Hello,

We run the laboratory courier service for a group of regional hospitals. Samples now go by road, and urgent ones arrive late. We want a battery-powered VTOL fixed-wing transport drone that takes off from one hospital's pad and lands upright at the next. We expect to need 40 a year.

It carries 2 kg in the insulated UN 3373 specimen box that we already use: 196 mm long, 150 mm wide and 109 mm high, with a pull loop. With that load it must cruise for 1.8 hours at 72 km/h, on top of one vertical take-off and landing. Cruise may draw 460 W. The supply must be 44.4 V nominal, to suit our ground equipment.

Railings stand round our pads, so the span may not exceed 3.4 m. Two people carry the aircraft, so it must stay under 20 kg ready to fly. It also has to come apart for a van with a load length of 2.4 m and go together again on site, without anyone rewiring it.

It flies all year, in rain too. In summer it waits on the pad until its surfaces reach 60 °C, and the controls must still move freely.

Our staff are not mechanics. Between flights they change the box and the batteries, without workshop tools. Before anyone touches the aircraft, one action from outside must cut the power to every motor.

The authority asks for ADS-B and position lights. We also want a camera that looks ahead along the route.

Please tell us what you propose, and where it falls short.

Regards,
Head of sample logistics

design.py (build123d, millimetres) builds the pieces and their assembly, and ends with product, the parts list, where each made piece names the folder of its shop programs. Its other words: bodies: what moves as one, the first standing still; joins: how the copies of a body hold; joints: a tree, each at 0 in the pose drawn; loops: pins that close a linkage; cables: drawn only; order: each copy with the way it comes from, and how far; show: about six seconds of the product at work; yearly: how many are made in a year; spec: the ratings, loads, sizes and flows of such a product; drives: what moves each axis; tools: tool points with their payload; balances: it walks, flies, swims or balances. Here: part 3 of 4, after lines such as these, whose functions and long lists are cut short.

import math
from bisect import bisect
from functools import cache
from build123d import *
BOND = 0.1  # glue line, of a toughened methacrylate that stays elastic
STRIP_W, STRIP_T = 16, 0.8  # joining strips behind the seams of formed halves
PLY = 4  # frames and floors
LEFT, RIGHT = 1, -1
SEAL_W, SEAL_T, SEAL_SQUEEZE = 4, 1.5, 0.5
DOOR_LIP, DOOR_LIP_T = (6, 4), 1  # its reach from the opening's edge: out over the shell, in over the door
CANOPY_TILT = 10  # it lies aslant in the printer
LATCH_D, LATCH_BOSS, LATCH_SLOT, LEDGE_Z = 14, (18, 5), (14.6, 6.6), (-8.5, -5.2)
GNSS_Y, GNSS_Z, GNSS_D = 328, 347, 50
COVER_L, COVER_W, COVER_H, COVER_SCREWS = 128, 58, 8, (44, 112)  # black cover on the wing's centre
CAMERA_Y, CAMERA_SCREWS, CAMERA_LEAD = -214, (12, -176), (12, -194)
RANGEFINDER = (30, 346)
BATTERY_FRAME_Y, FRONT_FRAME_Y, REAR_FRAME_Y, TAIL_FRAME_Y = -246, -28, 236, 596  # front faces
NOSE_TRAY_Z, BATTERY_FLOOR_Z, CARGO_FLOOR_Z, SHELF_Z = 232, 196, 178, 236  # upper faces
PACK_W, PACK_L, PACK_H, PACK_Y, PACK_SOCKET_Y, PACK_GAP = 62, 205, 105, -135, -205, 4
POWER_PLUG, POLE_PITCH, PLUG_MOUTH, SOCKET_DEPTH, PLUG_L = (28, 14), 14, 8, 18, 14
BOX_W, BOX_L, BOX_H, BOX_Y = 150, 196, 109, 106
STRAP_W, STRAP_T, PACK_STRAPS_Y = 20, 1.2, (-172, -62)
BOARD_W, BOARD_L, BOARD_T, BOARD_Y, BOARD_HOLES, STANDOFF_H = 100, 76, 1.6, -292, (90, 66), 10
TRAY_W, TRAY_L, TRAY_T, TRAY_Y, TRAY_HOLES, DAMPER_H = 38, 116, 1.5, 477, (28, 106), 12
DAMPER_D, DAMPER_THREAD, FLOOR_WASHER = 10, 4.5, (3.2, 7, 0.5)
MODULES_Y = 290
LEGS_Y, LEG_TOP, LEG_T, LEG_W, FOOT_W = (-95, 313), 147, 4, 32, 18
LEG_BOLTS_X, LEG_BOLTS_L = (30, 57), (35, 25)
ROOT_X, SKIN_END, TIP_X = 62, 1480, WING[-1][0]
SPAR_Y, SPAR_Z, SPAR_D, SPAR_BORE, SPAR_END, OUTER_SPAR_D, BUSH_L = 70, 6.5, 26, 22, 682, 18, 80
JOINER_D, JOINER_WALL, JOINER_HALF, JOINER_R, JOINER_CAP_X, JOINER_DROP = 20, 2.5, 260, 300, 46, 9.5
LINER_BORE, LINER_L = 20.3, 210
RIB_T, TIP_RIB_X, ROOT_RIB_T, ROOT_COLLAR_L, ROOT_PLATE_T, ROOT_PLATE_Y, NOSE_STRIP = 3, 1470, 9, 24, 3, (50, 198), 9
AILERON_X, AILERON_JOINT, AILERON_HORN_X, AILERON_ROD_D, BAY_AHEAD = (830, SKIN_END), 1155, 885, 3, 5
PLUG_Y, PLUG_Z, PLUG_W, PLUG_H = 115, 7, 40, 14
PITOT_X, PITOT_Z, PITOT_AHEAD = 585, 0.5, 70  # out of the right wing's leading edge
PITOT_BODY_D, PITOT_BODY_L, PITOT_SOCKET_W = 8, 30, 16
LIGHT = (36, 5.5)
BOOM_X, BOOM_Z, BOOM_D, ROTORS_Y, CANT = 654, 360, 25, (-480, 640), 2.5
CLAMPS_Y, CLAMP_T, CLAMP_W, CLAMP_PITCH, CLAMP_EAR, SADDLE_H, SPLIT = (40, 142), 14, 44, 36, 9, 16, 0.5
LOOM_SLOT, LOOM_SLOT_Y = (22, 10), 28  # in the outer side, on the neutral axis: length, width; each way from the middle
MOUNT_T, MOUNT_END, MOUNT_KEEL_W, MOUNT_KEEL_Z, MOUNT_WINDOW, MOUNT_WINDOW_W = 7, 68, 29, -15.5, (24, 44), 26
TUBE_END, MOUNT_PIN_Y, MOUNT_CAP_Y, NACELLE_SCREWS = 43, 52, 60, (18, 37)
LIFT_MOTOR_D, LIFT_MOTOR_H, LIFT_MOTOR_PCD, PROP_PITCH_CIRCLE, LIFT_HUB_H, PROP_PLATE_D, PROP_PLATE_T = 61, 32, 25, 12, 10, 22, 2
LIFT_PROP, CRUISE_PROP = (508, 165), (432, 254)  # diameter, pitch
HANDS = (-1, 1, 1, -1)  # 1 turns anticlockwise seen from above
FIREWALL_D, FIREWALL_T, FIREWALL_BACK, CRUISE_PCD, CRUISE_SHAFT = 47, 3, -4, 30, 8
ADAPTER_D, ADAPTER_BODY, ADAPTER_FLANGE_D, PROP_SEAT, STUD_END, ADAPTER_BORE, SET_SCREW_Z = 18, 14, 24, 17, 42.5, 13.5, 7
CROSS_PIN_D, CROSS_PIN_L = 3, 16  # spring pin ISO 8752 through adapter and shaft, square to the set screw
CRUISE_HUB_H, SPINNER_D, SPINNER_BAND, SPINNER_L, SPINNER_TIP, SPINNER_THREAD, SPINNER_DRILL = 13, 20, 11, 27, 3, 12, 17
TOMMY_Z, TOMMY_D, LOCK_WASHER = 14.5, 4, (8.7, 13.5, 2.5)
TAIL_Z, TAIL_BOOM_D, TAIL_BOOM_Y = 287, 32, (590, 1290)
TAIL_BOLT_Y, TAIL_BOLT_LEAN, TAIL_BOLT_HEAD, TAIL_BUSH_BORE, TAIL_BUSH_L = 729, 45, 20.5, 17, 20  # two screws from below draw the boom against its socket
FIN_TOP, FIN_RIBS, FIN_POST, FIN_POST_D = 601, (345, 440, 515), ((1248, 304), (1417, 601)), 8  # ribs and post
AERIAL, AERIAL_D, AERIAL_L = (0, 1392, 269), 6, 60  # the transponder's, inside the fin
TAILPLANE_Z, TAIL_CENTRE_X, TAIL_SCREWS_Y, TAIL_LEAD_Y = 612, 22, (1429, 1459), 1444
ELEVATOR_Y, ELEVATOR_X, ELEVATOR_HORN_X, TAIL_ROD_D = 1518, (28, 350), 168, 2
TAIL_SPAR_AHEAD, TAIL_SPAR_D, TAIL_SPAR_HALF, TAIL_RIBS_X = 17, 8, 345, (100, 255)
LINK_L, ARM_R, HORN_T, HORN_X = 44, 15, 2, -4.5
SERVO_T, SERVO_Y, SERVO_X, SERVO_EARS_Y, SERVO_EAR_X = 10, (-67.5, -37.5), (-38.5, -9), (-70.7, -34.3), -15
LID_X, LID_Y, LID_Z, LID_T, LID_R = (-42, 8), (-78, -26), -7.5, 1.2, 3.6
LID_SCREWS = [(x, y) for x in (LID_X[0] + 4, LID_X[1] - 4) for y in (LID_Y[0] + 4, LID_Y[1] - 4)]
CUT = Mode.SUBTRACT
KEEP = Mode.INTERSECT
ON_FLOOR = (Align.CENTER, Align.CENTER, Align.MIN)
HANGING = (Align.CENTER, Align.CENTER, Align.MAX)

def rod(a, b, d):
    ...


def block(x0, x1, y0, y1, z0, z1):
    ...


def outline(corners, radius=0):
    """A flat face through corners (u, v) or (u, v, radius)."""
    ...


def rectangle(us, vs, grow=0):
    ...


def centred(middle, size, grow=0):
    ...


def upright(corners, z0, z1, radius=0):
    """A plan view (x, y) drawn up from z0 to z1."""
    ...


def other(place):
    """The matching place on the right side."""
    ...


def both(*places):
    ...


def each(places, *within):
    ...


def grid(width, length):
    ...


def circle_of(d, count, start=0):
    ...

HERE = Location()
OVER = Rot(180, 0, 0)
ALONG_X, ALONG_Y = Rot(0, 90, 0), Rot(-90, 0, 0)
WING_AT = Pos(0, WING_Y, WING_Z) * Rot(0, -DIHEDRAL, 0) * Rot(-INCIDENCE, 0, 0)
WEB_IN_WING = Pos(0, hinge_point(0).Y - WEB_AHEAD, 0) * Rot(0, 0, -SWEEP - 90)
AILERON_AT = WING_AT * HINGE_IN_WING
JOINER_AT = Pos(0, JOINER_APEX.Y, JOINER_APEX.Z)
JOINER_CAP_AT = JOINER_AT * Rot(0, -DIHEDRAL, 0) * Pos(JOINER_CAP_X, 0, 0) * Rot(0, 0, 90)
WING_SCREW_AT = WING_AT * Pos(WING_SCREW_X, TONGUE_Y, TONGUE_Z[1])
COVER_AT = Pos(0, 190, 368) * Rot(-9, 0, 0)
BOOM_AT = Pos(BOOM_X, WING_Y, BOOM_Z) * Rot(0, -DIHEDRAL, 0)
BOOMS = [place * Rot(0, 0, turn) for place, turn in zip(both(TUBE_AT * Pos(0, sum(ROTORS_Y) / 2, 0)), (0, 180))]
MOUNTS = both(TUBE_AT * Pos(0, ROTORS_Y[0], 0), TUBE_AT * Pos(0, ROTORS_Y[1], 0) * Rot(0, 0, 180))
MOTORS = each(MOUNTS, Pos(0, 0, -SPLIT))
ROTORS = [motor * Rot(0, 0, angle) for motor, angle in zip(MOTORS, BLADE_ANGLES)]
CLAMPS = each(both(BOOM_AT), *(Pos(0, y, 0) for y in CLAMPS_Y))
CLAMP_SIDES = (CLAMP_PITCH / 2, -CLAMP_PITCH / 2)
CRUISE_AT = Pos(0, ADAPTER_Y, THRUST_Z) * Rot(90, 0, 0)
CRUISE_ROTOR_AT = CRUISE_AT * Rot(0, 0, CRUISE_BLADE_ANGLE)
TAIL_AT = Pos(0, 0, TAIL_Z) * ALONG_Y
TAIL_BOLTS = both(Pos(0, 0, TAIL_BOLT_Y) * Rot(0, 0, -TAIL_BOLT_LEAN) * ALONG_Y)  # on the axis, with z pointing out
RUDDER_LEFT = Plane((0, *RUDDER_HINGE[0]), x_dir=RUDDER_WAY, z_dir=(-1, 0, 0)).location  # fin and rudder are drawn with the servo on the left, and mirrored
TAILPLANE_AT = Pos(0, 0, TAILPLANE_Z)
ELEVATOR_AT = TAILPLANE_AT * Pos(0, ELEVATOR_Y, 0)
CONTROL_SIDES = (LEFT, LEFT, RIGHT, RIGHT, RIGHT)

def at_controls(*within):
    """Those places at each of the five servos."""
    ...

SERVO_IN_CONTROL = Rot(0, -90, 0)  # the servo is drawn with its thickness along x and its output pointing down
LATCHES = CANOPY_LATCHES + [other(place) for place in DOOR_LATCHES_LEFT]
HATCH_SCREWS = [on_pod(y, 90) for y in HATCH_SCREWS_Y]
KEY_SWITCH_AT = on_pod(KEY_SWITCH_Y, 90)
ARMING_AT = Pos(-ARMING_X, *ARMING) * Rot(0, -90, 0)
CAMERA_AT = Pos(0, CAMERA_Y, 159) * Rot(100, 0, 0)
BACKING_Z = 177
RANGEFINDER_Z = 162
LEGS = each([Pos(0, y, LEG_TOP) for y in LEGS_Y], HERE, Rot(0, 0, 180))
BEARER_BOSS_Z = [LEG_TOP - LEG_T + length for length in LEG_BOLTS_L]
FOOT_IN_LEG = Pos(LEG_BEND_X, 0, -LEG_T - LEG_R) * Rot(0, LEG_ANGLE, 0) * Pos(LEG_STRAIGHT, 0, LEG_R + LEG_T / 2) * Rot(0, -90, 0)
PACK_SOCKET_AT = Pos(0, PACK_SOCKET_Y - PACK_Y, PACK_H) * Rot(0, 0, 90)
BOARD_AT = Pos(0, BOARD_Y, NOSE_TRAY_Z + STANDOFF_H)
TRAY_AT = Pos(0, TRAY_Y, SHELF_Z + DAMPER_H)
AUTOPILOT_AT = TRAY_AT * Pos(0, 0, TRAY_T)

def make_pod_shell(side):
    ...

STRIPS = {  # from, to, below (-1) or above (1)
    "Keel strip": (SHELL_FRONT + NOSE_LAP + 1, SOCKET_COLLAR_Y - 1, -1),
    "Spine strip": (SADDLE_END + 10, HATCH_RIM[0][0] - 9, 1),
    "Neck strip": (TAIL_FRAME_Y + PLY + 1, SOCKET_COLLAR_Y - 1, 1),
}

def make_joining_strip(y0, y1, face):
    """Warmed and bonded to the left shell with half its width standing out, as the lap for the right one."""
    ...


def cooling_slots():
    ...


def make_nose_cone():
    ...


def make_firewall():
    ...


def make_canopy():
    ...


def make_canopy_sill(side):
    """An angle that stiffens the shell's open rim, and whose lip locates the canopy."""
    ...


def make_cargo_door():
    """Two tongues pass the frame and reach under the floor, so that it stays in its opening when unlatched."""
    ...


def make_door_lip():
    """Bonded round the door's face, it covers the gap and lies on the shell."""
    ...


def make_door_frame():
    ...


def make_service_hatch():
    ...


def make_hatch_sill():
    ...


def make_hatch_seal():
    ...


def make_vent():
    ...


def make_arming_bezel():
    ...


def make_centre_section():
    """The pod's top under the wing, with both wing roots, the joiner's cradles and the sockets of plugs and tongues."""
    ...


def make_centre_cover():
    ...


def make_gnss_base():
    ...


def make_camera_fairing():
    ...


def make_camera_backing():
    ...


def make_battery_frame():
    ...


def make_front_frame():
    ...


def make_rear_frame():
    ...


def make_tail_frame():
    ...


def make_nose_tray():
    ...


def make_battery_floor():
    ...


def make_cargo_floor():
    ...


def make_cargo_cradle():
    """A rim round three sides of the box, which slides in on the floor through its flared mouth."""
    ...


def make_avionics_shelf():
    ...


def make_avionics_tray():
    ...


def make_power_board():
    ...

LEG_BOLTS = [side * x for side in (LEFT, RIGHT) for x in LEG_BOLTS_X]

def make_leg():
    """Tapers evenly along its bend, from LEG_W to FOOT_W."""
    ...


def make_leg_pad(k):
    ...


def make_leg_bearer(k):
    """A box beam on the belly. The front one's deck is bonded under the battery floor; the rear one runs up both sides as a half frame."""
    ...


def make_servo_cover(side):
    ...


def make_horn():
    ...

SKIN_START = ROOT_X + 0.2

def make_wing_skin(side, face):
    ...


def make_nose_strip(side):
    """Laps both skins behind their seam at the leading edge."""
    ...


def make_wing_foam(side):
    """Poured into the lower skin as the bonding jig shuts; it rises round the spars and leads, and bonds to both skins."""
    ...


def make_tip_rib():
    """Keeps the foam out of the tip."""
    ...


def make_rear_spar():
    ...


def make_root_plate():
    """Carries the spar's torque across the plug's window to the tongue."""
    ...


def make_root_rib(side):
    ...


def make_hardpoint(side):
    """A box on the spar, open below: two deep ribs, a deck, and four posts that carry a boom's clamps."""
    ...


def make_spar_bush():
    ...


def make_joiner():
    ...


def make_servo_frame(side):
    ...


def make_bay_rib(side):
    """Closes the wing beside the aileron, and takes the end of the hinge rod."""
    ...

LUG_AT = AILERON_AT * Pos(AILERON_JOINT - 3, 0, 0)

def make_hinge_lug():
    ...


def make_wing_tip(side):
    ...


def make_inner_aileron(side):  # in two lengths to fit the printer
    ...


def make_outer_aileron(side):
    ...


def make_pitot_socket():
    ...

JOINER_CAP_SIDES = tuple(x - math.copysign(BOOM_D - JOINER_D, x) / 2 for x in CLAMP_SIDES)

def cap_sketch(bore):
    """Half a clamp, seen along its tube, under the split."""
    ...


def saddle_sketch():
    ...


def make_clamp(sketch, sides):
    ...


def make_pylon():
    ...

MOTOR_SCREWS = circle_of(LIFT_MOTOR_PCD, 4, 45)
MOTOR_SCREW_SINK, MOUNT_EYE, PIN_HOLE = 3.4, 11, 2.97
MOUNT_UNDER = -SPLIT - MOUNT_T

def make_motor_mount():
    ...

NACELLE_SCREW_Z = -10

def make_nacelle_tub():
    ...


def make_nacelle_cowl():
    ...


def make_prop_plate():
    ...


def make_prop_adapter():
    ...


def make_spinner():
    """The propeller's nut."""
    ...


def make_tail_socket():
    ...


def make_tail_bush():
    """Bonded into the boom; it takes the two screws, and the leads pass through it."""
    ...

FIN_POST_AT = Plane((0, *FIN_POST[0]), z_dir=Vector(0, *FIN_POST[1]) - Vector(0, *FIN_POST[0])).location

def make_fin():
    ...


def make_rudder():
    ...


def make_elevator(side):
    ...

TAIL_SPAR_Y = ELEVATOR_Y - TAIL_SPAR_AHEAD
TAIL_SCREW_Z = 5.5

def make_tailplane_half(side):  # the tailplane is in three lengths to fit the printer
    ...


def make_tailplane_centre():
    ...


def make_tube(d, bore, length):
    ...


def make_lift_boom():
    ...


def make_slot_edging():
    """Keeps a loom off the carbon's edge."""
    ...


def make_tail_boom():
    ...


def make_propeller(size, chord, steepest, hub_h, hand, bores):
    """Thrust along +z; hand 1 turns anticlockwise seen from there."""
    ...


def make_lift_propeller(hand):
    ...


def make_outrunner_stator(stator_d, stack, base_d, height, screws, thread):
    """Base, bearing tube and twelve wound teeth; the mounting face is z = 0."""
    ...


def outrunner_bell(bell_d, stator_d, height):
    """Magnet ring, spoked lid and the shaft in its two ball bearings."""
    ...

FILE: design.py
def make_lift_bell():
    with BuildPart() as bell:
        add(outrunner_bell(LIFT_MOTOR_D, 52, LIFT_MOTOR_H))
        with Locations((0, 0, LIFT_MOTOR_H)):
            Cylinder(2, 6, align=ON_FLOOR)  # the propeller's pilot
            with Locations(*circle_of(PROP_PITCH_CIRCLE, 2)):
                Cylinder(1.5, 5.2, align=HANGING, mode=CUT)
    return bell.part


CRUISE_MOTOR_H, CRUISE_STUB = 54, 16


def make_cruise_stator():
    with BuildPart() as stator:
        add(make_outrunner_stator(41, 30, 40, CRUISE_MOTOR_H, circle_of(CRUISE_PCD, 4), 4))
        extrude(cooling_slots(), 5, mode=CUT)
    return stator.part


def make_cruise_bell():
    pin = FIREWALL_BACK - SET_SCREW_Z
    with BuildPart() as bell:
        add(outrunner_bell(49, 41, CRUISE_MOTOR_H))
        with Locations((0, 0, 1)):
            Cylinder(CRUISE_SHAFT / 2 - 0.005, CRUISE_STUB + 1, align=HANGING)
        add(block(-5, 5, -5, 0.5 - CRUISE_SHAFT / 2, pin - 2.5, pin + 2.5), mode=CUT)  # flat for the set screw
        add(rod((-5, 0, pin), (5, 0, pin), CROSS_PIN_D), mode=CUT)
    return bell.part


def make_case(w, length, h, fins=0):
    """A potted controller or regulator, with its cooling ribs."""
    with BuildPart() as case:
        with BuildSketch():
            RectangleRounded(w, length, 4)
        extrude(amount=h)
        chamfer(case.edges().group_by(Axis.Z)[-1], 0.8)
        if fins:
            with Locations((0, 0, h)):
                with GridLocations((w - 8) / fins, 0, fins, 1):
                    Box((w - 8) / fins / 2, length, 5, mode=CUT)
    return case.part


def make_radio(w, length, h, aerial):
    with BuildPart() as radio:
        add(make_case(w, length, h))
        with Locations((0, 8 - length / 2, h)):
            Cylinder(4, 10, align=ON_FLOOR)
            Cone(3.2, 2.2, aerial, align=ON_FLOOR)
    return radio.part


AUTOPILOT_DECK = 17


def make_autopilot():
    with BuildPart() as pilot:
        add(make_case(44, 94, AUTOPILOT_DECK))
        with BuildSketch(Plane.XY.offset(AUTOPILOT_DECK)):
            Rectangle(38, 38)
        extrude(amount=22)
        chamfer(pilot.edges().group_by(Axis.Z)[-1], 3)
        with Locations(*[(0, y, AUTOPILOT_DECK) for y in (-40, -32, -24, 26, 38)]):
            with GridLocations(13, 0, 3, 1):
                Box(11, 4.5, 2, mode=CUT)  # JST GH and servo sockets
    return pilot.part


def make_puck():
    with BuildPart() as puck:
        Cylinder(GNSS_D / 2, 11, align=ON_FLOOR)
        fillet(puck.edges().group_by(Axis.Z)[-1], 7)
    return puck.part


def make_key_switch():
    with BuildPart() as switch:
        Cylinder(8, 6, align=ON_FLOOR)
        chamfer(switch.edges().group_by(Axis.Z)[-1], 1.5)
        Cylinder(6, 20, align=HANGING)
        with Locations((0, 0, 6)):
            Box(1.5, 7, 6, mode=CUT)
    return switch.part


def make_camera():
    with BuildPart() as camera:
        Box(19, 19, 14, align=ON_FLOOR)
        fillet(camera.edges().filter_by(Axis.Z), 4)
        Cylinder(7, 27, align=ON_FLOOR)
        chamfer(camera.edges().group_by(Axis.Z)[-1], 1.2)
    return camera.part


def make_rangefinder():
    with BuildPart() as finder:
        add(make_case(28, 28, 20))
        Cylinder(8, 6, align=HANGING)
    return finder.part


def make_pitot():
    with BuildPart() as probe:
        add(rod((0, -2, 0), (0, PITOT_BODY_L, 0), PITOT_BODY_D))
        chamfer(probe.edges().filter_by(GeomType.CIRCLE), 1)
        add(rod((0, 0, 0), (0, -PITOT_AHEAD, 0), 4))
        chamfer(probe.edges().group_by(Axis.Y)[0], 0.8)
        add(rod((0, 18 - PITOT_AHEAD, 0), (0, -PITOT_AHEAD, 0), 1.5), mode=CUT)
    return probe.part


def make_light():
    with BuildPart() as light:
        Cylinder(6.5, 7, align=ON_FLOOR)
        fillet(light.edges().group_by(Axis.Z)[-1], 5.5)
        Cylinder(4, 12, align=HANGING)
    return light.part


def make_socket(w, h, depth, mouth):
    """A keyed socket; its face is z = 0."""
    with BuildPart() as socket:
        add(upright(centred((0, 0), (h, w)), -depth, 0, 3))
        add(upright(plug_outline(w, h, BOND), -mouth - 0.5, 1), mode=CUT)
    return socket.part


def plug_outline(w, h, grow=0):
    u, v = h / 2 - 1.6 + grow, w / 2 - 2 + grow
    return [(-u, -v), (u, -v), (u, v - 2.5), (u - 2.5, v), (2.5 - u, v), (-u, v - 2.5)]


def make_plug(w, h, length, mouth):
    with BuildPart() as plug:
        add(upright(centred((0, 0), (h, w)), 0, length, 3))
        add(upright(plug_outline(w, h), -mouth, 0))
    return plug.part


def make_pack():
    with BuildPart() as pack:
        Box(PACK_W, PACK_L, PACK_H, align=ON_FLOOR)
        fillet(pack.edges().filter_by(Axis.Y), 4)
        with Locations(*[(0, 0, PACK_H * k / 6) for k in range(1, 6)]):
            with GridLocations(0, PACK_L, 1, 2):
                Box(PACK_W - 8, 1.6, 1.5, mode=CUT)  # between the six cells
        add(PACK_SOCKET_AT * upright(plug_outline(*POWER_PLUG, BOND), -PLUG_MOUTH - 0.5, 1), mode=CUT)
    return pack.part


def make_pack_spacer():
    with BuildPart() as spacer:
        Box(PACK_GAP, PACK_L - 5, PACK_H - 10)
    return spacer.part


def make_strap(width, height, corner, buckle):
    """A loop round a load and the floor under it; x across, z = 0 on the floor."""
    with BuildPart() as strap:
        with BuildSketch(Plane.XZ):
            loop = lambda grow: [(x, z, max((corner if z > 0 else 0) + grow, 0)) for x, z in rectangle((-width / 2, width / 2), (-PLY, height), grow)]
            add(outline(loop(STRAP_T)))
            add(outline(loop(0)), mode=CUT)
        extrude(amount=STRAP_W / 2, both=True)
        with Locations(buckle * Pos(0, 0, STRAP_T)):
            Box(16, STRAP_W + 5, 3, align=ON_FLOOR)
    return strap.part


BOX_LID = 20


def make_cargo_box():
    with BuildPart() as box:
        Box(BOX_W, BOX_L, BOX_H - BOX_LID, align=ON_FLOOR)
        fillet(box.edges().filter_by(Axis.Z), 8)
        chamfer(box.edges().group_by(Axis.Z)[0], 1)
        with BuildSketch(Plane.XZ.offset(BOX_L / 4)):  # pull loop, toward the door
            with Locations((-BOX_W / 2 - 6, (BOX_H - BOX_LID) / 2 + 4)):
                RectangleRounded(36, 70, 12)
                RectangleRounded(30, 64, 9, mode=CUT)
        extrude(amount=STRAP_W / 2, both=True)
        add(upright(centred((0, 0), (BOX_W, BOX_L), -15), 15, BOX_H, 6), mode=CUT)
    return box.part


def make_cargo_lid():
    with BuildPart() as lid:
        Box(BOX_W, BOX_L, BOX_LID, align=ON_FLOOR)
        fillet(lid.edges().filter_by(Axis.Z) + lid.edges().group_by(Axis.Z)[-1], 8)
        add(upright(centred((0, 0), (BOX_W, BOX_L), -15.1), -6, 0, 6))
    return lid.part


def make_latch_housing():
    with BuildPart() as housing:
        Cylinder(LATCH_D / 2, LATCH_BOSS[1], align=HANGING)
        CounterBoreHole(2.55, 5.05, 2.05)
    return housing.part


def make_latch_cam():
    with BuildPart() as cam:
        Cylinder(5, 2, align=HANGING)
        Cylinder(2.5, 2.5 - LEDGE_Z[0], align=HANGING)
        add(upright(centred((0, 0), (4, 13)), LEDGE_Z[0] - 2.05, LEDGE_Z[0] - 0.05, 1))
        Box(1.6, 8, 3, mode=CUT)  # coin slot
    return cam.part


def make_foot():
    with BuildPart() as foot:
        with Locations((0, 0, 5.6)):
            Box(LEG_T + 5, FOOT_W + 5, 18)
        fillet(foot.edges().filter_by(Axis.Z) + foot.edges().group_by(Axis.Z)[0], 3)
        Box(LEG_T, FOOT_W, 20, align=ON_FLOOR, mode=CUT)
    return foot.part


def make_servo_case():
    top, bottom = -SERVO_X[1], -SERVO_X[0]
    with BuildPart() as case:
        add(upright(rectangle((-SERVO_T / 2, SERVO_T / 2), SERVO_Y), top, bottom, 1))
        add(upright(rectangle((-SERVO_T / 2, SERVO_T / 2), (SERVO_EARS_Y[0] - 2.8, SERVO_EARS_Y[1] + 2.8)), -SERVO_EAR_X - 1.5, -SERVO_EAR_X, 2))
        with Locations(*[(0, y, -SERVO_EAR_X) for y in SERVO_EARS_Y]):
            Cylinder(1.2, 6, mode=CUT)
        with Locations((0, -LINK_L, top)):
            Cylinder(4.5, 2, align=HANGING)
            Cylinder(3.05, 12, mode=CUT)
    return case.part


def make_servo_output():
    """The 25-tooth spline with the arm that is clamped on it."""
    face = -HORN_X - HORN_T / 2
    with BuildPart() as output:
        add(rod((0, 0, face), (0, 0, 14.9), 6))
        add(rod((0, 0, face), (0, 0, 6.9), 8.6))
        add(upright([(-4, 0), (4, 0), (2.9, ARM_R + 3, 2.7), (-2.9, ARM_R + 3, 2.7)], face, face + HORN_T))
        with Locations((0, ARM_R, face)):
            Cylinder(1, 10, mode=CUT)
    return output.part


BALL_R, BALL_FACE, EYE_L = 2.6, 2, 15


def make_link_ball():
    with BuildPart() as ball:
        Sphere(BALL_R)
        add(rod((0, 0, HORN_X + HORN_T / 2), (0, 0, 0), 3.3))
        with Locations((0, 0, BALL_FACE)):
            Cylinder(5, 5, align=ON_FLOOR, mode=CUT)
        Cylinder(1.05, 12, mode=CUT)
    return ball.part


def make_link_eye():
    with BuildPart() as eye:
        Cylinder(3.7, 2.8)
        add(rod((0, 3, 0), (0, EYE_L, 0), 3.8))
        Sphere(BALL_R + 0.04, mode=CUT)
        add(rod((0, 6, 0), (0, EYE_L, 0), 2), mode=CUT)
    return eye.part


HEADS = {"ISO4762": {2: (3.8, 2), 3: (5.5, 3), 4: (7, 4)}, "ISO7380": {3: (5.7, 1.65), 4: (7.6, 2.2), 5: (9.5, 2.75)}, "TAPPING": {2.2: (4.2, 1.8), 2.9: (5.5, 2.4)}}


def make_screw(kind, d, length):
    head_d, head_h = HEADS[kind][d]
    with BuildPart() as screw:
        Cylinder(head_d / 2, head_h, align=ON_FLOOR)
        fillet(screw.edges().group_by(Axis.Z)[-1], head_h * (0.1 if kind == "ISO4762" else 0.8 if kind == "ISO7380" else 0.5))
        Cylinder(d / 2, length, align=HANGING)
        chamfer(screw.edges().group_by(Axis.Z)[0], d * (0.35 if kind == "TAPPING" else 0.12))
        with BuildSketch(Plane.XY.offset(head_h)):
            if kind == "TAPPING":
                Rectangle(d, d / 4)
                Rectangle(d / 4, d)
            else:
                RegularPolygon(d * (0.39 if kind == "ISO4762" else 0.31), 6, major_radius=False)
        extrude(amount=-0.55 * head_h, mode=CUT)
    return screw.part


def make_countersunk_screw(d, length):
    with BuildPart() as screw:
        Cone(d / 2, 1.12 * d, 0.62 * d, align=HANGING)
        Cylinder(d / 2, length, align=HANGING)
        with BuildSketch():
            RegularPolygon(0.31 * d, 6, major_radius=False)
        extrude(amount=-0.4 * d, mode=CUT)
    return screw.part


def make_set_screw(d, length):
    with BuildPart() as screw:
        Cylinder(d / 2, length, align=HANGING)
        chamfer(screw.edges().group_by(Axis.Z)[0], 0.12 * d)
        with BuildSketch():
            RegularPolygon(d / 4, 6, major_radius=False)
        extrude(amount=-d / 2, mode=CUT)
    return screw.part


def make_insert(d, length):
    with BuildPart() as insert:
        Cylinder(d / 2 + 0.5, length, align=HANGING)
        Cylinder(d / 2, length, align=HANGING, mode=CUT)
    return insert.part


def make_threaded_rod(d, length):
    with BuildPart() as stud:
        Cylinder(d / 2, length, align=HANGING)
    return stud.part


def make_hexagon(d, flats, height, turn=0):
    """A nut, or a stand-off that is tapped through."""
    with BuildPart() as hexagon:
        Cylinder(0.59 * flats, height, align=ON_FLOOR)
        chamfer(hexagon.edges().filter_by(GeomType.CIRCLE), 0.08 * flats)
        with BuildSketch():
            RegularPolygon(flats / 2, 6, major_radius=False, rotation=turn)
        extrude(amount=height, mode=KEEP)
        Cylinder(d / 2, height, align=ON_FLOOR, mode=CUT)
    return hexagon.part


def make_damper():
    with BuildPart() as damper:
        Cylinder(DAMPER_D / 2, DAMPER_H, align=ON_FLOOR)
        with Locations((0, 0, 0), (0, 0, DAMPER_H)):
            Cylinder(1.5, 2 * DAMPER_THREAD, mode=CUT)
    return damper.part


def make_washer(bore, d, thickness):
    with BuildPart() as washer:
        Cylinder(d / 2, thickness, align=ON_FLOOR)
        Cylinder(bore / 2, thickness, align=ON_FLOOR, mode=CUT)
    return washer.part

def make_spring_pin(d, length):
    with BuildPart() as pin:
        Cylinder(d / 2, length)
        chamfer(pin.edges().filter_by(GeomType.CIRCLE), d / 5, d / 10)
        Cylinder(0.3 * d, length, mode=CUT)
        with Locations((0, -d / 2)):
            Box(0.12 * d, d, length, mode=CUT)
    return pin.part


def make_dowel(d, length):
    with BuildPart() as pin:
        Cylinder(d / 2, length, align=ON_FLOOR)
        chamfer(pin.edges().filter_by(GeomType.CIRCLE), d / 10)
    return pin.part


# ---------------------------------------------------------------- where the repeated pieces stand


def at_points(points, z=0):
    return [Pos(x, y, z) for x, y in points]


def on_hinge(place, x):
    return place * Pos(x, 0, 0) * ALONG_X


WINGS = both(WING_AT)
FRAME_AT = lambda y: Pos(0, y + PLY, 0) * Rot(90, 0, 0)
IN_SPAR = lambda x: both(on_hinge(WING_AT * Pos(0, SPAR_Y, SPAR_Z), x))
SERVOS = at_controls(HERE)
LINK_ENDS = (Pos(0, -LINK_L, -ARM_R) * ALONG_X, Pos(0, 0, -ARM_R) * ALONG_X * Rot(0, 0, 180))
PACKS = both(Pos((PACK_W + PACK_GAP) / 2, PACK_Y, BATTERY_FLOOR_Z))
BOX_AT = Pos(0, BOX_Y, CARGO_FLOOR_Z)
CRUISE_MOTOR = Pos(0, 0, FIREWALL_BACK) * OVER
LIFT_ESC, LIFT_ESC_Y = (30, 52, 11), -4
CRUISE_ESC, CRUISE_ESC_Y = (72, 42, 22), -359
REGULATOR, RADIO, VIDEO, FUSE_HOLDER = (30, 50, 15), (34, 50, 14), (62, 50, 20), (10, 30, 8)
REGULATORS = [Pos(x, MODULES_Y, SHELF_Z) for x in (68, 24, -68)]  # servos, avionics, payload
TRANSPONDER_AT, FUSE_AT = Pos(-24, MODULES_Y, SHELF_Z), Pos(46, MODULES_Y, SHELF_Z)
RADIO_AT, VIDEO_AT = both(Pos(35, MODULES_Y, SHELF_Z - PLY) * Rot(0, 180, 0))
STANDOFFS = each([BOARD_AT], *at_points(grid(*BOARD_HOLES), -STANDOFF_H))
DAMPERS = each([TRAY_AT], *at_points(grid(*TRAY_HOLES), -DAMPER_H))
FLOOR_WASHERS = each(STANDOFFS + DAMPERS, Pos(0, 0, -PLY) * OVER)
PACK_PLUGS = each(PACKS, PACK_SOCKET_AT)
WING_SOCKETS = both(on_hinge(WING_AT * Pos(0, PLUG_Y, PLUG_Z), ROOT_X))
PITOT_AT = other(WING_AT * Pos(PITOT_X, 0, PITOT_Z))
LIGHTS = both(on_hinge(WING_AT * Pos(0, *LIGHT), TIP_X))
SPAR_L, OUTER_SPAR_L, AILERON_ROD_L, ELEVATOR_ROD_L, RUDDER_ROD_L, FIN_POST_CUT = SPAR_END - SKIN_START, 886, 672, 334, 285, 335
FEET = each(LEGS, FOOT_IN_LEG)
LEG_BOLT_ROWS = [[Pos(x, y, 0) for x in LEG_BOLTS] for y in LEGS_Y]
JOINER_BOLTS = each(both(JOINER_CAP_AT), *(Pos(x, 0, 0) for x in JOINER_CAP_SIDES))
CLAMP_BOLTS = each(CLAMPS, *(Pos(x, 0, 0) for x in CLAMP_SIDES))
MOUNT_CAPS = each(MOUNTS, Pos(0, MOUNT_CAP_Y, 0) * Rot(0, 180, 0))
COVER_BOLTS = each([COVER_AT], *at_points(grid(*COVER_SCREWS)))

# Fasteners: standard, diameter, length, places
SCREWS = {
    "Cruise motor screw, thread lock": ("ISO4762", 4, 8, each([CRUISE_AT], *at_points(circle_of(CRUISE_PCD, 4), FIREWALL_BACK + FIREWALL_T))),
    "Lift motor screw, thread lock": ("ISO4762", 3, 8, each(each(MOUNTS, *at_points(MOTOR_SCREWS, MOUNT_UNDER + MOTOR_SCREW_SINK)), OVER)),
    "Propeller screw, thread lock": ("ISO4762", 3, 16, each(ROTORS, *at_points(circle_of(PROP_PITCH_CIRCLE, 2), LIFT_MOTOR_H + LIFT_HUB_H + PROP_PLATE_T))),
    "Mount cap screw, thread lock": ("ISO4762", 4, 16, each(MOUNT_CAPS, *(Pos(x, 0, -CLAMP_EAR) * OVER for x in CLAMP_SIDES))),
    "Joiner cap screw": ("ISO4762", 4, 16, each(JOINER_BOLTS, Pos(0, 0, (BOOM_D - JOINER_D) / 2 - CLAMP_EAR) * OVER)),
    "Boom clamp screw": ("ISO4762", 4, 35, each(CLAMP_BOLTS, Pos(0, 0, -CLAMP_EAR) * OVER)),
    "Tailplane screw": ("ISO4762", 4, 25, [TAILPLANE_AT * Pos(0, y, TAIL_SCREW_Z) for y in TAIL_SCREWS_Y]),
    "Link screw, thread lock": ("ISO4762", 2, 8, at_controls(*(end * Pos(0, 0, BALL_FACE) for end in LINK_ENDS))),
    "Front leg screw": ("ISO7380", 4, LEG_BOLTS_L[0], each(LEG_BOLT_ROWS[0], Pos(0, 0, LEG_TOP - LEG_T) * OVER)),
    "Rear leg screw": ("ISO7380", 4, LEG_BOLTS_L[1], each(LEG_BOLT_ROWS[1], Pos(0, 0, LEG_TOP - LEG_T) * OVER)),
    "Wing screw": ("ISO7380", 5, 12, both(WING_SCREW_AT * Pos(0, 0, 4))),
    "Cover screw": ("ISO7380", 3, 8, each(HATCH_SCREWS, Pos(0, 0, -0.5)) + each(COVER_BOLTS, Pos(0, 0, 3))),
    "Floor screw, thread lock": ("ISO7380", 3, 8, each(FLOOR_WASHERS, Pos(0, 0, FLOOR_WASHER[2]))),
    "Board screw, thread lock": ("ISO7380", 3, 5, each(STANDOFFS, Pos(0, 0, STANDOFF_H + BOARD_T)) + each(DAMPERS, Pos(0, 0, DAMPER_H + TRAY_T))),
    "Nacelle screw": ("TAPPING", 2.9, 16, each(MOUNTS, *both(Pos(*NACELLE_SCREWS, NACELLE_SCREW_Z) * OVER))),
    "Camera screw": ("TAPPING", 2.9, 16, both(Pos(*CAMERA_SCREWS, BACKING_Z))),
    "Servo screw": ("TAPPING", 2.2, 6.5, at_controls(*(Pos(SERVO_EAR_X + 1.5, y, 0) * ALONG_X for y in SERVO_EARS_Y))),
    "Servo cover screw": ("TAPPING", 2.2, 6.5, at_controls(*(Pos(x, y, LID_Z - LID_T) * OVER for x, y in LID_SCREWS))),
}
INSERTS = {
    "Cover insert": (3, 5.7, each(HATCH_SCREWS, Pos(0, 0, -2.5)) + COVER_BOLTS),
    "Leg insert": (4, 8, [place * Pos(0, 0, z) for row, z in zip(LEG_BOLT_ROWS, BEARER_BOSS_Z) for place in row]),
    "Joiner insert": (4, 8, each(JOINER_BOLTS, Pos(0, 0, -SPLIT) * OVER)),  # the caps bear on them
    "Boom insert": (4, 8, each(CLAMP_BOLTS, Pos(0, 0, SADDLE_H) * OVER)),
    "Fin insert": (4, 8, [Pos(0, y, FIN_TOP) for y in TAIL_SCREWS_Y]),
    "Wing insert": (5, 9.5, both(WING_SCREW_AT)),
}
SET_SCREW_AT = CRUISE_ROTOR_AT * Pos(0, CRUISE_SHAFT / 2 - 0.5 + 5, SET_SCREW_Z) * ALONG_Y
CROSS_PIN_AT = CRUISE_ROTOR_AT * Pos(0, 0, SET_SCREW_Z) * ALONG_X
TAIL_BOLT_HEADS = each(each([TAIL_AT], *TAIL_BOLTS), Pos(0, 0, TAIL_BOLT_HEAD))


def screws(name):
    screw = make_screw(*SCREWS[name][:3])
    return [(place, screw) for place in SCREWS[name][3]]


def inserts(name):
    insert = make_insert(*INSERTS[name][:2])
    return [(place, insert) for place in INSERTS[name][2]]


def copies(places, piece):
    return [(place, piece) for place in places]


def of_side(places, sides, side):
    return [place for place, its in zip(places, sides) if its == side]


if __name__ == "__main__":
    boom_cap = make_clamp(cap_sketch(BOOM_D), CLAMP_SIDES)
    assembly = Compound(children=[
        HERE * make_pod_shell(LEFT),  # Left pod shell-1
        HERE * make_pod_shell(RIGHT),  # Right pod shell-1
        HERE * make_joining_strip(*STRIPS["Keel strip"]),  # Keel strip-1
        HERE * make_joining_strip(*STRIPS["Spine strip"]),  # Spine strip-1
        HERE * make_joining_strip(*STRIPS["Neck strip"]),  # Neck strip-1
        HERE * make_nose_cone(),  # Nose cone-1
        CRUISE_AT * Pos(0, 0, FIREWALL_BACK) * make_firewall(),  # Firewall-1
        Rot(-CANOPY_TILT, 0, 0) * make_canopy(),  # Canopy-1
        HERE * make_canopy_sill(LEFT),  # Left canopy sill-1
        HERE * make_canopy_sill(RIGHT),  # Right canopy sill-1
        HERE * make_cargo_door(),  # Cargo door-1
        HERE * make_door_lip(),  # Door lip-1
        HERE * make_door_frame(),  # Door frame-1
        HERE * make_service_hatch(),  # Service hatch-1
        HERE * make_hatch_sill(),  # Hatch sill-1
        HERE * make_hatch_seal(),  # Hatch seal-1
        HERE * make_vent(),  # Vent-1
        HERE * make_arming_bezel(),  # Arming bezel-1
        HERE * make_centre_section(),  # Centre section-1
        COVER_AT * make_centre_cover(),  # Centre cover-1
        HERE * make_gnss_base(),  # GNSS base-1
        HERE * make_camera_fairing(),  # Camera fairing-1
        HERE * make_camera_backing(),  # Camera backing-1
        FRAME_AT(BATTERY_FRAME_Y) * make_battery_frame(),  # Battery frame-1
        FRAME_AT(FRONT_FRAME_Y) * make_front_frame(),  # Front frame-1
        FRAME_AT(REAR_FRAME_Y) * make_rear_frame(),  # Rear frame-1
        FRAME_AT(TAIL_FRAME_Y) * make_tail_frame(),  # Tail frame-1
        Pos(0, 0, NOSE_TRAY_Z) * make_nose_tray(),  # Nose tray-1
        Pos(0, 0, BATTERY_FLOOR_Z) * make_battery_floor(),  # Battery floor-1
        Pos(0, 0, CARGO_FLOOR_Z) * make_cargo_floor(),  # Cargo floor-1
        BOX_AT * make_cargo_cradle(),  # Cargo cradle-1
        Pos(0, 0, SHELF_Z) * make_avionics_shelf(),  # Avionics shelf-1
        TRAY_AT * make_avionics_tray(),  # Avionics tray-1
        BOARD_AT * make_power_board(),  # Power board-1
        HERE * make_leg_pad(0),  # Front leg pad-1
        HERE * make_leg_pad(1),  # Rear leg pad-1
        HERE * make_leg_bearer(0),  # Front leg bearer-1
        HERE * make_leg_bearer(1),  # Rear leg bearer-1
        *[place * piece for place, piece in copies(LEGS, make_leg())],  # Landing strut
        *[place * piece for place, piece in copies(FEET, make_foot())],  # Strut shoe
        JOINER_AT * make_joiner(),  # Wing joiner-1
        *[place * piece for place, piece in copies(both(JOINER_CAP_AT), make_clamp(cap_sketch(JOINER_D), JOINER_CAP_SIDES))],  # Joiner cap
        WINGS[0] * make_wing_skin(LEFT, 1),  # Left upper wing skin-1
        WINGS[0] * make_wing_skin(LEFT, -1),  # Left lower wing skin-1
        WINGS[1] * make_wing_skin(RIGHT, 1),  # Right upper wing skin-1
        WINGS[1] * make_wing_skin(RIGHT, -1),  # Right lower wing skin-1
        WINGS[0] * make_nose_strip(LEFT),  # Left nose strip-1
        WINGS[1] * make_nose_strip(RIGHT),  # Right nose strip-1
        WINGS[0] * make_wing_foam(LEFT),  # Left wing foam-1
        WINGS[1] * make_wing_foam(RIGHT),  # Right wing foam-1
        *[place * piece for place, piece in copies(both(WING_AT * Pos(SKIN_START + ROOT_PLATE_T / 2, 0, 0)), make_root_plate())],  # Root plate
        *[place * piece for place, piece in copies(both(WING_AT * Pos(TIP_RIB_X, 0, 0)), make_tip_rib())],  # Tip rib
        *[place * piece for place, piece in copies(both(WING_AT * WEB_IN_WING), make_rear_spar())],  # Rear spar
        *[place * piece for place, piece in copies(IN_SPAR(SKIN_START), make_tube(SPAR_D, SPAR_BORE, SPAR_L))],  # Main spar
        *[place * piece for place, piece in copies(IN_SPAR(SKIN_START), make_tube(SPAR_BORE - 2 * BOND, LINER_BORE, LINER_L))],  # Spar liner
        *[place * piece for place, piece in copies(IN_SPAR(SPAR_END - BUSH_L), make_tube(OUTER_SPAR_D, OUTER_SPAR_D - 2, OUTER_SPAR_L))],  # Outer spar
        *[place * piece for place, piece in copies(IN_SPAR(SPAR_END - BUSH_L), make_spar_bush())],  # Spar bush
        WINGS[0] * make_root_rib(LEFT),  # Left root rib-1
        WINGS[1] * make_root_rib(RIGHT),  # Right root rib-1
        WINGS[0] * make_hardpoint(LEFT),  # Left hardpoint-1
        WINGS[1] * make_hardpoint(RIGHT),  # Right hardpoint-1
        WINGS[0] * make_servo_frame(LEFT),  # Left servo frame-1
        WINGS[1] * make_servo_frame(RIGHT),  # Right servo frame-1
        WINGS[0] * make_bay_rib(LEFT),  # Left bay rib-1
        WINGS[1] * make_bay_rib(RIGHT),  # Right bay rib-1
        WINGS[0] * make_wing_tip(LEFT),  # Left wing tip-1
        WINGS[1] * make_wing_tip(RIGHT),  # Right wing tip-1
        WINGS[1] * make_pitot_socket(),  # Pitot socket-1
        *[place * piece for place, piece in copies(both(LUG_AT), make_hinge_lug())],  # Hinge lug
        AILERON_AT * make_inner_aileron(LEFT),  # Left inner aileron-1
        AILERON_AT * make_outer_aileron(LEFT),  # Left outer aileron-1
        other(AILERON_AT) * make_inner_aileron(RIGHT),  # Right inner aileron-1
        other(AILERON_AT) * make_outer_aileron(RIGHT),  # Right outer aileron-1
        *[place * piece for place, piece in copies(both(on_hinge(AILERON_AT, AILERON_X[0] - 6.5)), make_tube(AILERON_ROD_D, 0, AILERON_ROD_L))],  # Aileron hinge rod
        *[place * piece for place, piece in copies(BOOMS, make_lift_boom())],  # Lift boom
        *[place * piece for place, piece in copies(each(BOOMS, Pos(0, -LOOM_SLOT_Y, 0), Pos(0, LOOM_SLOT_Y, 0)), make_slot_edging())],  # Slot edging
        *[place * piece for place, piece in copies(both(BOOM_AT), make_pylon())],  # Pylon
        *[place * piece for place, piece in copies(CLAMPS, make_clamp(saddle_sketch(), CLAMP_SIDES))],  # Boom saddle
        *[place * boom_cap for place in CLAMPS + MOUNT_CAPS],  # Boom cap
        *[place * piece for place, piece in copies(MOUNTS, make_motor_mount())],  # Motor mount
        *[place * piece for place, piece in copies(each(MOUNTS, Pos(0, MOUNT_PIN_Y, MOUNT_KEEL_Z)), make_dowel(3, 6))],  # Mount pin
        *[place * piece for place, piece in copies(MOUNTS, make_nacelle_tub())],  # Nacelle tub
        *[place * piece for place, piece in copies(MOUNTS, make_nacelle_cowl())],  # Nacelle cowl
        *[place * piece for place, piece in copies(MOTORS, make_outrunner_stator(52, 15, 44, LIFT_MOTOR_H, MOTOR_SCREWS, 3))],  # Lift motor stator
        *[place * piece for place, piece in copies(ROTORS, make_lift_bell())],  # Lift motor bell
        *[place * piece for place, piece in copies(each(of_side(ROTORS, HANDS, -1), Pos(0, 0, LIFT_MOTOR_H)), make_lift_propeller(-1))],  # Lift propeller CW
        *[place * piece for place, piece in copies(each(of_side(ROTORS, HANDS, 1), Pos(0, 0, LIFT_MOTOR_H)), make_lift_propeller(1))],  # Lift propeller CCW
        *[place * piece for place, piece in copies(each(ROTORS, Pos(0, 0, LIFT_MOTOR_H + LIFT_HUB_H)), make_prop_plate())],  # Hub plate
        *[place * piece for place, piece in copies(each(MOUNTS, Pos(0, LIFT_ESC_Y, MOUNT_UNDER) * Rot(0, 180, 0)), make_case(*LIFT_ESC, 5))],  # Lift ESC
        CRUISE_AT * CRUISE_MOTOR * make_cruise_stator(),  # Cruise motor stator-1
        CRUISE_ROTOR_AT * CRUISE_MOTOR * make_cruise_bell(),  # Cruise motor bell-1
        CRUISE_ROTOR_AT * make_prop_adapter(),  # Shaft adapter-1
        SET_SCREW_AT * make_set_screw(4, 5),  # Set screw, thread lock-1
        CROSS_PIN_AT * make_spring_pin(CROSS_PIN_D, CROSS_PIN_L),  # Cross pin-1
        CRUISE_ROTOR_AT * Pos(0, 0, PROP_SEAT) * make_propeller(CRUISE_PROP, 36, 38, CRUISE_HUB_H, 1, [(0, 0, 8.1)]),  # Cruise propeller-1
        CRUISE_ROTOR_AT * Pos(0, 0, PROP_SEAT + CRUISE_HUB_H) * make_washer(*LOCK_WASHER),  # Lock washer-1
        CRUISE_ROTOR_AT * Pos(0, 0, PROP_SEAT + CRUISE_HUB_H + LOCK_WASHER[2]) * make_spinner(),  # Spinner-1
        Pos(0, CRUISE_ESC_Y, NOSE_TRAY_Z) * make_case(*CRUISE_ESC, 9),  # Cruise ESC-1
        TAIL_AT * make_tail_socket(),  # Tail socket-1
        TAIL_AT * make_tail_boom(),  # Tail boom-1
        TAIL_AT * make_tail_bush(),  # Tail boom bush-1
        *[place * piece for place, piece in copies(TAIL_BOLT_HEADS, make_countersunk_screw(4, 12))],  # Tail bolt, thread lock
        HERE * make_fin(),  # Fin-1
        FIN_POST_AT * Pos(0, 0, 4) * make_tube(FIN_POST_D, FIN_POST_D - 2, FIN_POST_CUT),  # Fin post-1
        other(RUDDER_LEFT) * make_rudder(),  # Rudder-1
        other(on_hinge(RUDDER_LEFT, -3.5)) * make_tube(TAIL_ROD_D, 0, RUDDER_ROD_L),  # Rudder hinge rod-1
        TAILPLANE_AT * make_tailplane_centre(),  # Tailplane centre-1
        TAILPLANE_AT * make_tailplane_half(LEFT),  # Left tailplane-1
        TAILPLANE_AT * make_tailplane_half(RIGHT),  # Right tailplane-1
        on_hinge(TAILPLANE_AT * Pos(0, TAIL_SPAR_Y, 0), -TAIL_SPAR_HALF) * make_tube(TAIL_SPAR_D, TAIL_SPAR_D - 2, 2 * TAIL_SPAR_HALF),  # Tailplane spar-1
        ELEVATOR_AT * make_elevator(LEFT),  # Left elevator-1
        ELEVATOR_AT * make_elevator(RIGHT),  # Right elevator-1
        *[place * piece for place, piece in copies(both(on_hinge(ELEVATOR_AT, TAIL_CENTRE_X + 0.5)), make_tube(TAIL_ROD_D, 0, ELEVATOR_ROD_L))],  # Elevator hinge rod
        *[place * piece for place, piece in copies(of_side(SERVOS, CONTROL_SIDES, LEFT), make_servo_cover(LEFT))],  # Left servo cover
        *[place * piece for place, piece in copies(of_side(SERVOS, CONTROL_SIDES, RIGHT), make_servo_cover(RIGHT))],  # Right servo cover
        *[place * piece for place, piece in copies(at_controls(SERVO_IN_CONTROL), make_servo_case())],  # Servo case
        *[place * piece for place, piece in copies(at_controls(Pos(0, -LINK_L, 0) * SERVO_IN_CONTROL * Rot(0, 0, 90)), make_servo_output())],  # Servo output
        *[place * piece for place, piece in copies(at_controls(Pos(HORN_X, 0, 0)), make_horn())],  # Control horn
        *[place * piece for place, piece in copies(at_controls(*LINK_ENDS), make_link_ball())],  # Link ball
        *[place * piece for place, piece in copies(at_controls(*LINK_ENDS), make_link_eye())],  # Link eye
        *[place * piece for place, piece in copies(at_controls(Pos(0, 15 - LINK_L / 2, -ARM_R) * ALONG_Y), make_threaded_rod(2, 30))],  # Pushrod
        *[place * piece for place, piece in copies(at_controls(*(end * Pos(0, EYE_L, 0) * ALONG_Y for end in LINK_ENDS)), make_hexagon(2, 4, 1.6))],  # Pushrod lock nut
        *[place * piece for place, piece in copies(LATCHES, make_latch_housing())],  # Latch housing
        *[place * piece for place, piece in copies(LATCHES, make_latch_cam())],  # Latch cam
        *[place * piece for place, piece in copies(PACKS, make_pack())],  # Battery pack
        Pos(0, PACK_Y, BATTERY_FLOOR_Z + PACK_H / 2) * make_pack_spacer(),  # Foam spacer-1
        *[place * piece for place, piece in copies([Pos(0, y, BATTERY_FLOOR_Z) for y in PACK_STRAPS_Y], make_strap(2 * PACK_W + PACK_GAP, PACK_H, 4, Pos(25, 0, PACK_H)))],  # Battery strap
        BOX_AT * make_cargo_box(),  # Cargo box-1
        BOX_AT * Pos(0, 0, BOX_H - BOX_LID) * make_cargo_lid(),  # Cargo lid-1
        BOX_AT * make_strap(BOX_W, BOX_H, 8, Pos(-BOX_W / 2, 0, BOX_H / 2) * Rot(0, -90, 0)),  # Cargo strap-1
        AUTOPILOT_AT * make_autopilot(),  # Autopilot-1
        REGULATORS[0] * make_case(*REGULATOR, 5),  # Servo regulator-1
        REGULATORS[1] * make_case(*REGULATOR, 5),  # Avionics regulator-1
        REGULATORS[2] * make_case(*REGULATOR, 5),  # Payload regulator-1
        FUSE_AT * make_case(*FUSE_HOLDER),  # Accessory fuse-1
        RADIO_AT * make_radio(*RADIO, 60),  # Telemetry radio-1
        TRANSPONDER_AT * make_case(*RADIO),  # ADS-B transponder-1
        Pos(AERIAL) * make_dowel(AERIAL_D, AERIAL_L),  # ADS-B aerial-1
        VIDEO_AT * make_case(*VIDEO, 9),  # Video computer-1
        Pos(0, GNSS_Y, GNSS_Z + 2) * make_puck(),  # GNSS receiver-1
        KEY_SWITCH_AT * Pos(0, 0, -1) * make_key_switch(),  # Key switch-1
        CAMERA_AT * make_camera(),  # Camera-1
        Pos(*RANGEFINDER, RANGEFINDER_Z) * make_rangefinder(),  # Rangefinder-1
        PITOT_AT * make_pitot(),  # Pitot probe-1
        LIGHTS[0] * make_light(),  # Red light-1
        LIGHTS[1] * make_light(),  # Green light-1
        *[place * piece for place, piece in copies(WING_SOCKETS, make_socket(PLUG_W, PLUG_H, SOCKET_DEPTH, PLUG_MOUTH))],  # Wing socket
        *[place * piece for place, piece in copies(each(WING_SOCKETS, Pos(0, 0, SKIN_START - ROOT_X)), make_plug(PLUG_W, PLUG_H, PLUG_L, PLUG_MOUTH))],  # Wing plug
        ARMING_AT * make_socket(*POWER_PLUG, SOCKET_DEPTH, PLUG_MOUTH),  # Arming socket-1
        ARMING_AT * make_plug(*POWER_PLUG, PLUG_L, PLUG_MOUTH),  # Arming plug-1
        *[place * piece for place, piece in copies(PACK_PLUGS, make_plug(*POWER_PLUG, PLUG_L, PLUG_MOUTH))],  # Battery plug
        *[place * piece for place, piece in copies(STANDOFFS, make_hexagon(3, 5.5, STANDOFF_H, 30))],  # Standoff
        *[place * piece for place, piece in copies(FLOOR_WASHERS, make_washer(*FLOOR_WASHER))],  # Floor washer
        *[place * piece for place, piece in copies(DAMPERS, make_damper())],  # Damper
        *[place * piece for place, piece in screws("Cruise motor screw, thread lock")],  # Cruise motor screw, thread lock
        *[place * piece for place, piece in screws("Lift motor screw, thread lock")],  # Lift motor screw, thread lock
        *[place * piece for place, piece in screws("Propeller screw, thread lock")],  # Propeller screw, thread lock
        *[place * piece for place, piece in screws("Mount cap screw, thread lock")],  # Mount cap screw, thread lock
        *[place * piece for place, piece in screws("Joiner cap screw")],  # Joiner cap screw
        *[place * piece for place, piece in screws("Boom clamp screw")],  # Boom clamp screw
        *[place * piece for place, piece in screws("Tailplane screw")],  # Tailplane screw
        *[place * piece for place, piece in screws("Link screw, thread lock")],  # Link screw, thread lock
        *[place * piece for place, piece in screws("Front leg screw")],  # Front leg screw
        *[place * piece for place, piece in screws("Rear leg screw")],  # Rear leg screw
        *[place * piece for place, piece in screws("Wing screw")],  # Wing screw
        *[place * piece for place, piece in screws("Cover screw")],  # Cover screw
        *[place * piece for place, piece in screws("Floor screw, thread lock")],  # Floor screw, thread lock
        *[place * piece for place, piece in screws("Board screw, thread lock")],  # Board screw, thread lock
        *[place * piece for place, piece in screws("Nacelle screw")],  # Nacelle screw
        *[place * piece for place, piece in screws("Camera screw")],  # Camera screw
        *[place * piece for place, piece in screws("Servo screw")],  # Servo screw
        *[place * piece for place, piece in screws("Servo cover screw")],  # Servo cover screw
        *[place * piece for place, piece in inserts("Cover insert")],  # Cover insert
        *[place * piece for place, piece in inserts("Leg insert")],  # Leg insert
        *[place * piece for place, piece in inserts("Joiner insert")],  # Joiner insert
        *[place * piece for place, piece in inserts("Boom insert")],  # Boom insert
        *[place * piece for place, piece in inserts("Fin insert")],  # Fin insert
        *[place * piece for place, piece in inserts("Wing insert")],  # Wing insert
    ])


# ---------------------------------------------------------------- product


def xyz(vector):
    return [round(v, 4) for v in Vector(vector)]


def named(name, *numbers):
    return [f"{name}-{k}" for k in numbers or (1,)]


def ones(*names):
    return [f"{name}-1" for name in names]


def share(name, k, count):
    """The k-th set of count copies."""
    return named(name, *range(k * count + 1, (k + 1) * count + 1))


def made(material, finish, *names):
    return {name: {"folder": name.lower().replace(" ", "_"), "material": material, "finish": finish} for name in names}


def bought(what, material, finish, grams, **more):
    return {"bought": what, "material": material, "finish": finish, "grams": grams, **more}


def carbon(d, bore, length, lay=""):
    what = f"carbon fibre tube {d} x {bore} x {length:.0f}{lay}" if bore else f"pultruded carbon fibre rod {d} x {length:.0f}"
    return bought(what, "carbon fibre", "black plastic", round(1.55e-3 * math.pi / 4 * (d * d - bore * bore) * length, 1))


PITCHES = {2: 0.4, 3: 0.5, 4: 0.7, 8: 1.25}


def thread(d, start, end, male=False):
    return {"male": male, "d": d, "pitch": PITCHES[d], "from": xyz(start), "to": xyz(end)}


def tapped(d, points, z0, z1):
    return [thread(d, (x, y, z0), (x, y, z1)) for x, y in points]


def handed_names(*names):
    return [f"{side} {name}" for name in names for side in ("Left", "Right")]


WHITE, BLACK = "white paint", "black plastic"
FRAMES, FLOORS = ("Battery frame", "Front frame", "Rear frame", "Tail frame"), ("Nose tray", "Battery floor", "Cargo floor", "Avionics shelf")
LIFT_MOTOR = "brushless outrunner motor 5215, 220 KV, 44.4 V, 45 A peak"
CRUISE_MOTOR_NAME = "brushless outrunner motor 4130, 230 KV, 44.4 V, 45 A peak, vented base, shaft 8 with flat and cross hole"
SERVO = "thin digital wing servo 30 x 10 x 30, 8.4 V, 1 N m, steel gears, potentiometer, with arm"
BALL_LINK, LATCH = "ball link M2", "flush quarter-turn fastener 14 with cross bar, 1.5 of spring travel and detents"
SHELLS = ones("Left pod shell", "Right pod shell")

PIECES = {
    **made("ASA", "white plastic", *handed_names("pod shell", "upper wing skin", "lower wing skin", "nose strip")),
    **made("PA12", WHITE, "Nose cone", "Canopy", "Cargo door", "Centre section", "Camera fairing", "Fin", "Rudder", "Tailplane centre", *handed_names("wing tip", "inner aileron", "outer aileron", "tailplane", "elevator")),
    **made("PA12", "white plastic", "Door frame", "Hatch sill", "Camera backing", "Front leg bearer", "Rear leg bearer", "Spar bush", "Hinge lug", "Pitot socket", *handed_names("canopy sill", "root rib", "hardpoint", "servo frame", "bay rib")),
    **made("PA12", "black paint", "Vent", "Arming bezel", "Centre cover", "GNSS base", "Pylon", "Nacelle tub", "Nacelle cowl", *handed_names("servo cover")),
    **made("PA12", "#1b2a4a paint", "Service hatch"),
    **made("PA12", "dark grey paint", "Front leg pad", "Rear leg pad"),
    **made("plywood", "birch", *FRAMES, *FLOORS, "Tip rib", "Rear spar", "Cargo cradle"),
    **made("aluminium 6061-T6", "black anodised", "Firewall", "Avionics tray", "Hub plate", "Control horn", "Boom saddle", "Boom cap", "Joiner cap", "Motor mount", "Root plate", "Tail boom bush"),
    **made("aluminium 6061-T6", "aluminium", "Shaft adapter", "Spinner"),
    **made("aluminium 6061-T6", WHITE, "Tail socket"),
    **made("aluminium 7075-T6", "dark grey paint", "Landing strut"),
    **made("aluminium 7075-T6", "black anodised", "Wing joiner"),
    **made("FR4", "green", "Power board"),
    "Main spar": carbon(SPAR_D, SPAR_BORE, SPAR_L, ", wound for torsion, three quarters at 45 degrees"),
    "Spar liner": bought(f"glass fibre sleeve for a {JOINER_D} wing tube, {SPAR_BORE - 2 * BOND} x {LINER_BORE} x {LINER_L}", "glass fibre", "#c8d0b0 plastic", 19),
    **{name: bought("two-part rigid polyurethane pour foam, 40 kg/m3", "foam", "#e0d090 foam", 199) for name in handed_names("wing foam")},
    **{name: bought(f"ASA strip {STRIP_W} x {STRIP_T}, off the roll", "ASA", "white plastic", round(1.1e-3 * STRIP_W * STRIP_T * (y1 - y0), 1), flexible=True) for name, (y0, y1, _) in STRIPS.items()},
    "Hatch seal": bought(f"self-adhesive closed-cell EPDM foam tape {SEAL_W} x {SEAL_T}", "foam", "black foam", 0.5),
    "Door lip": bought(f"EPDM rubber frame {DOOR_LIP_T} thick, cut from sheet, self-adhesive along its inner edge", "rubber EPDM", "black rubber", 10, flexible=True),
    "Outer spar": carbon(OUTER_SPAR_D, OUTER_SPAR_D - 2, OUTER_SPAR_L),
    "Lift boom": carbon(BOOM_D, BOOM_D - 2, ROTORS_Y[1] - ROTORS_Y[0] - 2 * TUBE_END),  # comes slotted and drilled from its maker
    "Tail boom": carbon(TAIL_BOOM_D, TAIL_BOOM_D - 2, TAIL_BOOM_Y[1] - TAIL_BOOM_Y[0]),  # comes drilled from its maker
    "Fin post": carbon(FIN_POST_D, FIN_POST_D - 2, FIN_POST_CUT),
    "Tailplane spar": carbon(TAIL_SPAR_D, TAIL_SPAR_D - 2, 2 * TAIL_SPAR_HALF),
    "Aileron hinge rod": carbon(AILERON_ROD_D, 0, AILERON_ROD_L),
    "Elevator hinge rod": carbon(TAIL_ROD_D, 0, ELEVATOR_ROD_L),
    "Rudder hinge rod": carbon(TAIL_ROD_D, 0, RUDDER_ROD_L),
    "Lift motor stator": bought(LIFT_MOTOR, "aluminium, copper on silicon steel", "copper", 140, threads=tapped(3, MOTOR_SCREWS, 0, 4.5)),
    "Lift motor bell": bought(LIFT_MOTOR, "aluminium and steel", "black anodised", 95, threads=tapped(3, circle_of(PROP_PITCH_CIRCLE, 2), LIFT_MOTOR_H, LIFT_MOTOR_H - 5.2)),
    "Cruise motor stator": bought(CRUISE_MOTOR_NAME, "aluminium, copper on silicon steel", "copper", 250, threads=tapped(4, circle_of(CRUISE_PCD, 4), 0, 4.5)),
    "Cruise motor bell": bought(CRUISE_MOTOR_NAME, "aluminium and steel", "black anodised", 150),
    "Lift propeller CW": bought("carbon propeller 20 x 6.5 inch, clockwise", "carbon fibre", "#23282b plastic", 42),
    "Lift propeller CCW": bought("carbon propeller 20 x 6.5 inch, anticlockwise", "carbon fibre", "#23282b plastic", 42),

    "Cruise propeller": bought("carbon propeller 17 x 10 inch, tractor", "carbon fibre", BLACK, 45),
    "Lift ESC": bought("three-phase speed controller 60 A, 12S, sensorless, with propeller brake", "aluminium", "black anodised", 38),
    "Cruise ESC": bought("three-phase speed controller 80 A, 12S, sensorless", "aluminium", "black anodised", 90),
    "Servo case": bought(SERVO, "aluminium", "black anodised", 23),
    "Servo output": bought(SERVO, "aluminium", "aluminium", 3, threads=tapped(2, [(0, ARM_R)], -HORN_X - HORN_T / 2, HORN_T / 2 - HORN_X)),
    "Link ball": bought(BALL_LINK, "stainless steel", "stainless steel", 0.5),
    "Link eye": bought(BALL_LINK, "PA6", BLACK, 0.3, threads=[thread(2, (0, EYE_L, 0), (0, 6, 0))]),
    "Pushrod": {"bought": "ROD M2x30"},
    "Pushrod lock nut": {"bought": "ISO4032 M2"},
    "Latch housing": bought(LATCH, "aluminium", "aluminium", 3),
    "Latch cam": bought(LATCH, "aluminium", "aluminium", 3),
    "Battery pack": bought("lithium-ion pouch battery 6S 22.2 V 25 Ah (555 Wh), 125 A, 250 A peak, with 150 A fuse, protection board, thermistor and socket", "lithium-ion cells", "#2a3f6b plastic", 2950),
    "Foam spacer": bought("self-adhesive foam pad 200 x 95 x 4", "foam", "black foam", 4),
    "Battery strap": bought("webbing strap 20 with buckle, 500 long", "fabric", "black fabric", 10, flexible=True),
    "Cargo strap": bought("webbing strap 20 with buckle, 700 long", "fabric", "black fabric", 13, flexible=True),
    "Cargo box": bought("insulated specimen box UN 3373, 196 x 150 x 109, with pull loop", "expanded polypropylene", "#d8d8d2 plastic", 140),
    "Cargo lid": bought("lid of the specimen box", "expanded polypropylene", "#d8d8d2 plastic", 60),
    "Autopilot": bought("autopilot on its carrier, three IMUs, two barometers, 5.3 V 5 W", "aluminium", "#d9731a plastic", 75),
    "Servo regulator": bought("step-down regulator 60 V to 8.4 V 10 A", "aluminium", "black anodised", 35),
    "Avionics regulator": bought("dual step-down regulator 60 V to 5.3 V 2 x 5 A", "aluminium", "black anodised", 35),
    "Payload regulator": bought("step-down regulator 60 V to 5.3 V 5 A", "aluminium", "black anodised", 35),
    "Accessory fuse": bought("in-line holder with fuse 5 x 20, 2 A", "PA6", BLACK, 4),
    "Telemetry radio": bought("868 MHz telemetry radio 5.3 V 4 W with whip aerial", "aluminium", "aluminium", 30),
    "ADS-B transponder": bought("ADS-B transponder 5.3 V 2 W", "aluminium", "#2a3f6b plastic", 30),
    "ADS-B aerial": bought("1090 MHz rod aerial 6 x 60, on a coaxial lead", "PA6", BLACK, 6),
    "Video computer": bought("video computer with LTE modem 5.3 V 8 W", "aluminium", "black anodised", 70),
    "GNSS receiver": bought("GNSS receiver with compass 5 V 0.5 W, 50 across", "ASA", "#e8e0b8 plastic", 30),
    "Key switch": bought("sealed key switch 12, 24 V 1 A", "PA6", "#e07818 plastic", 9),
    "Camera": bought("HD camera 19 x 19, 5 V 1 W", "aluminium", BLACK, 12),
    "Rangefinder": bought("laser rangefinder 40 m, 5 V 0.7 W", "PC", BLACK, 16),
    "Pitot probe": bought("heated pitot-static probe with its pressure sensor, 8.4 V 6 W", "aluminium", "aluminium", 12),
    "Red light": bought("LED position light, red with a white sector aft, 8.4 V 2 W", "PC", "#d8401c plastic", 3),
    "Green light": bought("LED position light, green with a white sector aft, 8.4 V 2 W", "PC", "#b8e0c0 plastic", 3),
    "Wing socket": bought("keyed socket, 4 poles 60 A and 8 signal pins", "PA6", BLACK, 12),
    "Wing plug": bought("keyed plug, 4 poles 60 A and 8 signal pins", "PA6", BLACK, 12),
    "Arming socket": bought("keyed anti-spark socket, two 8 mm poles, 150 A, 300 A peak", "PA6", "#e0c020 plastic", 20),
    "Arming plug": bought("keyed loop plug, two 8 mm poles, 150 A, 300 A peak", "PA6", "#c0281e plastic", 22),
    "Battery plug": bought("keyed plug, two 8 mm poles, 150 A, 300 A peak", "PA6", "#e0c020 plastic", 18),
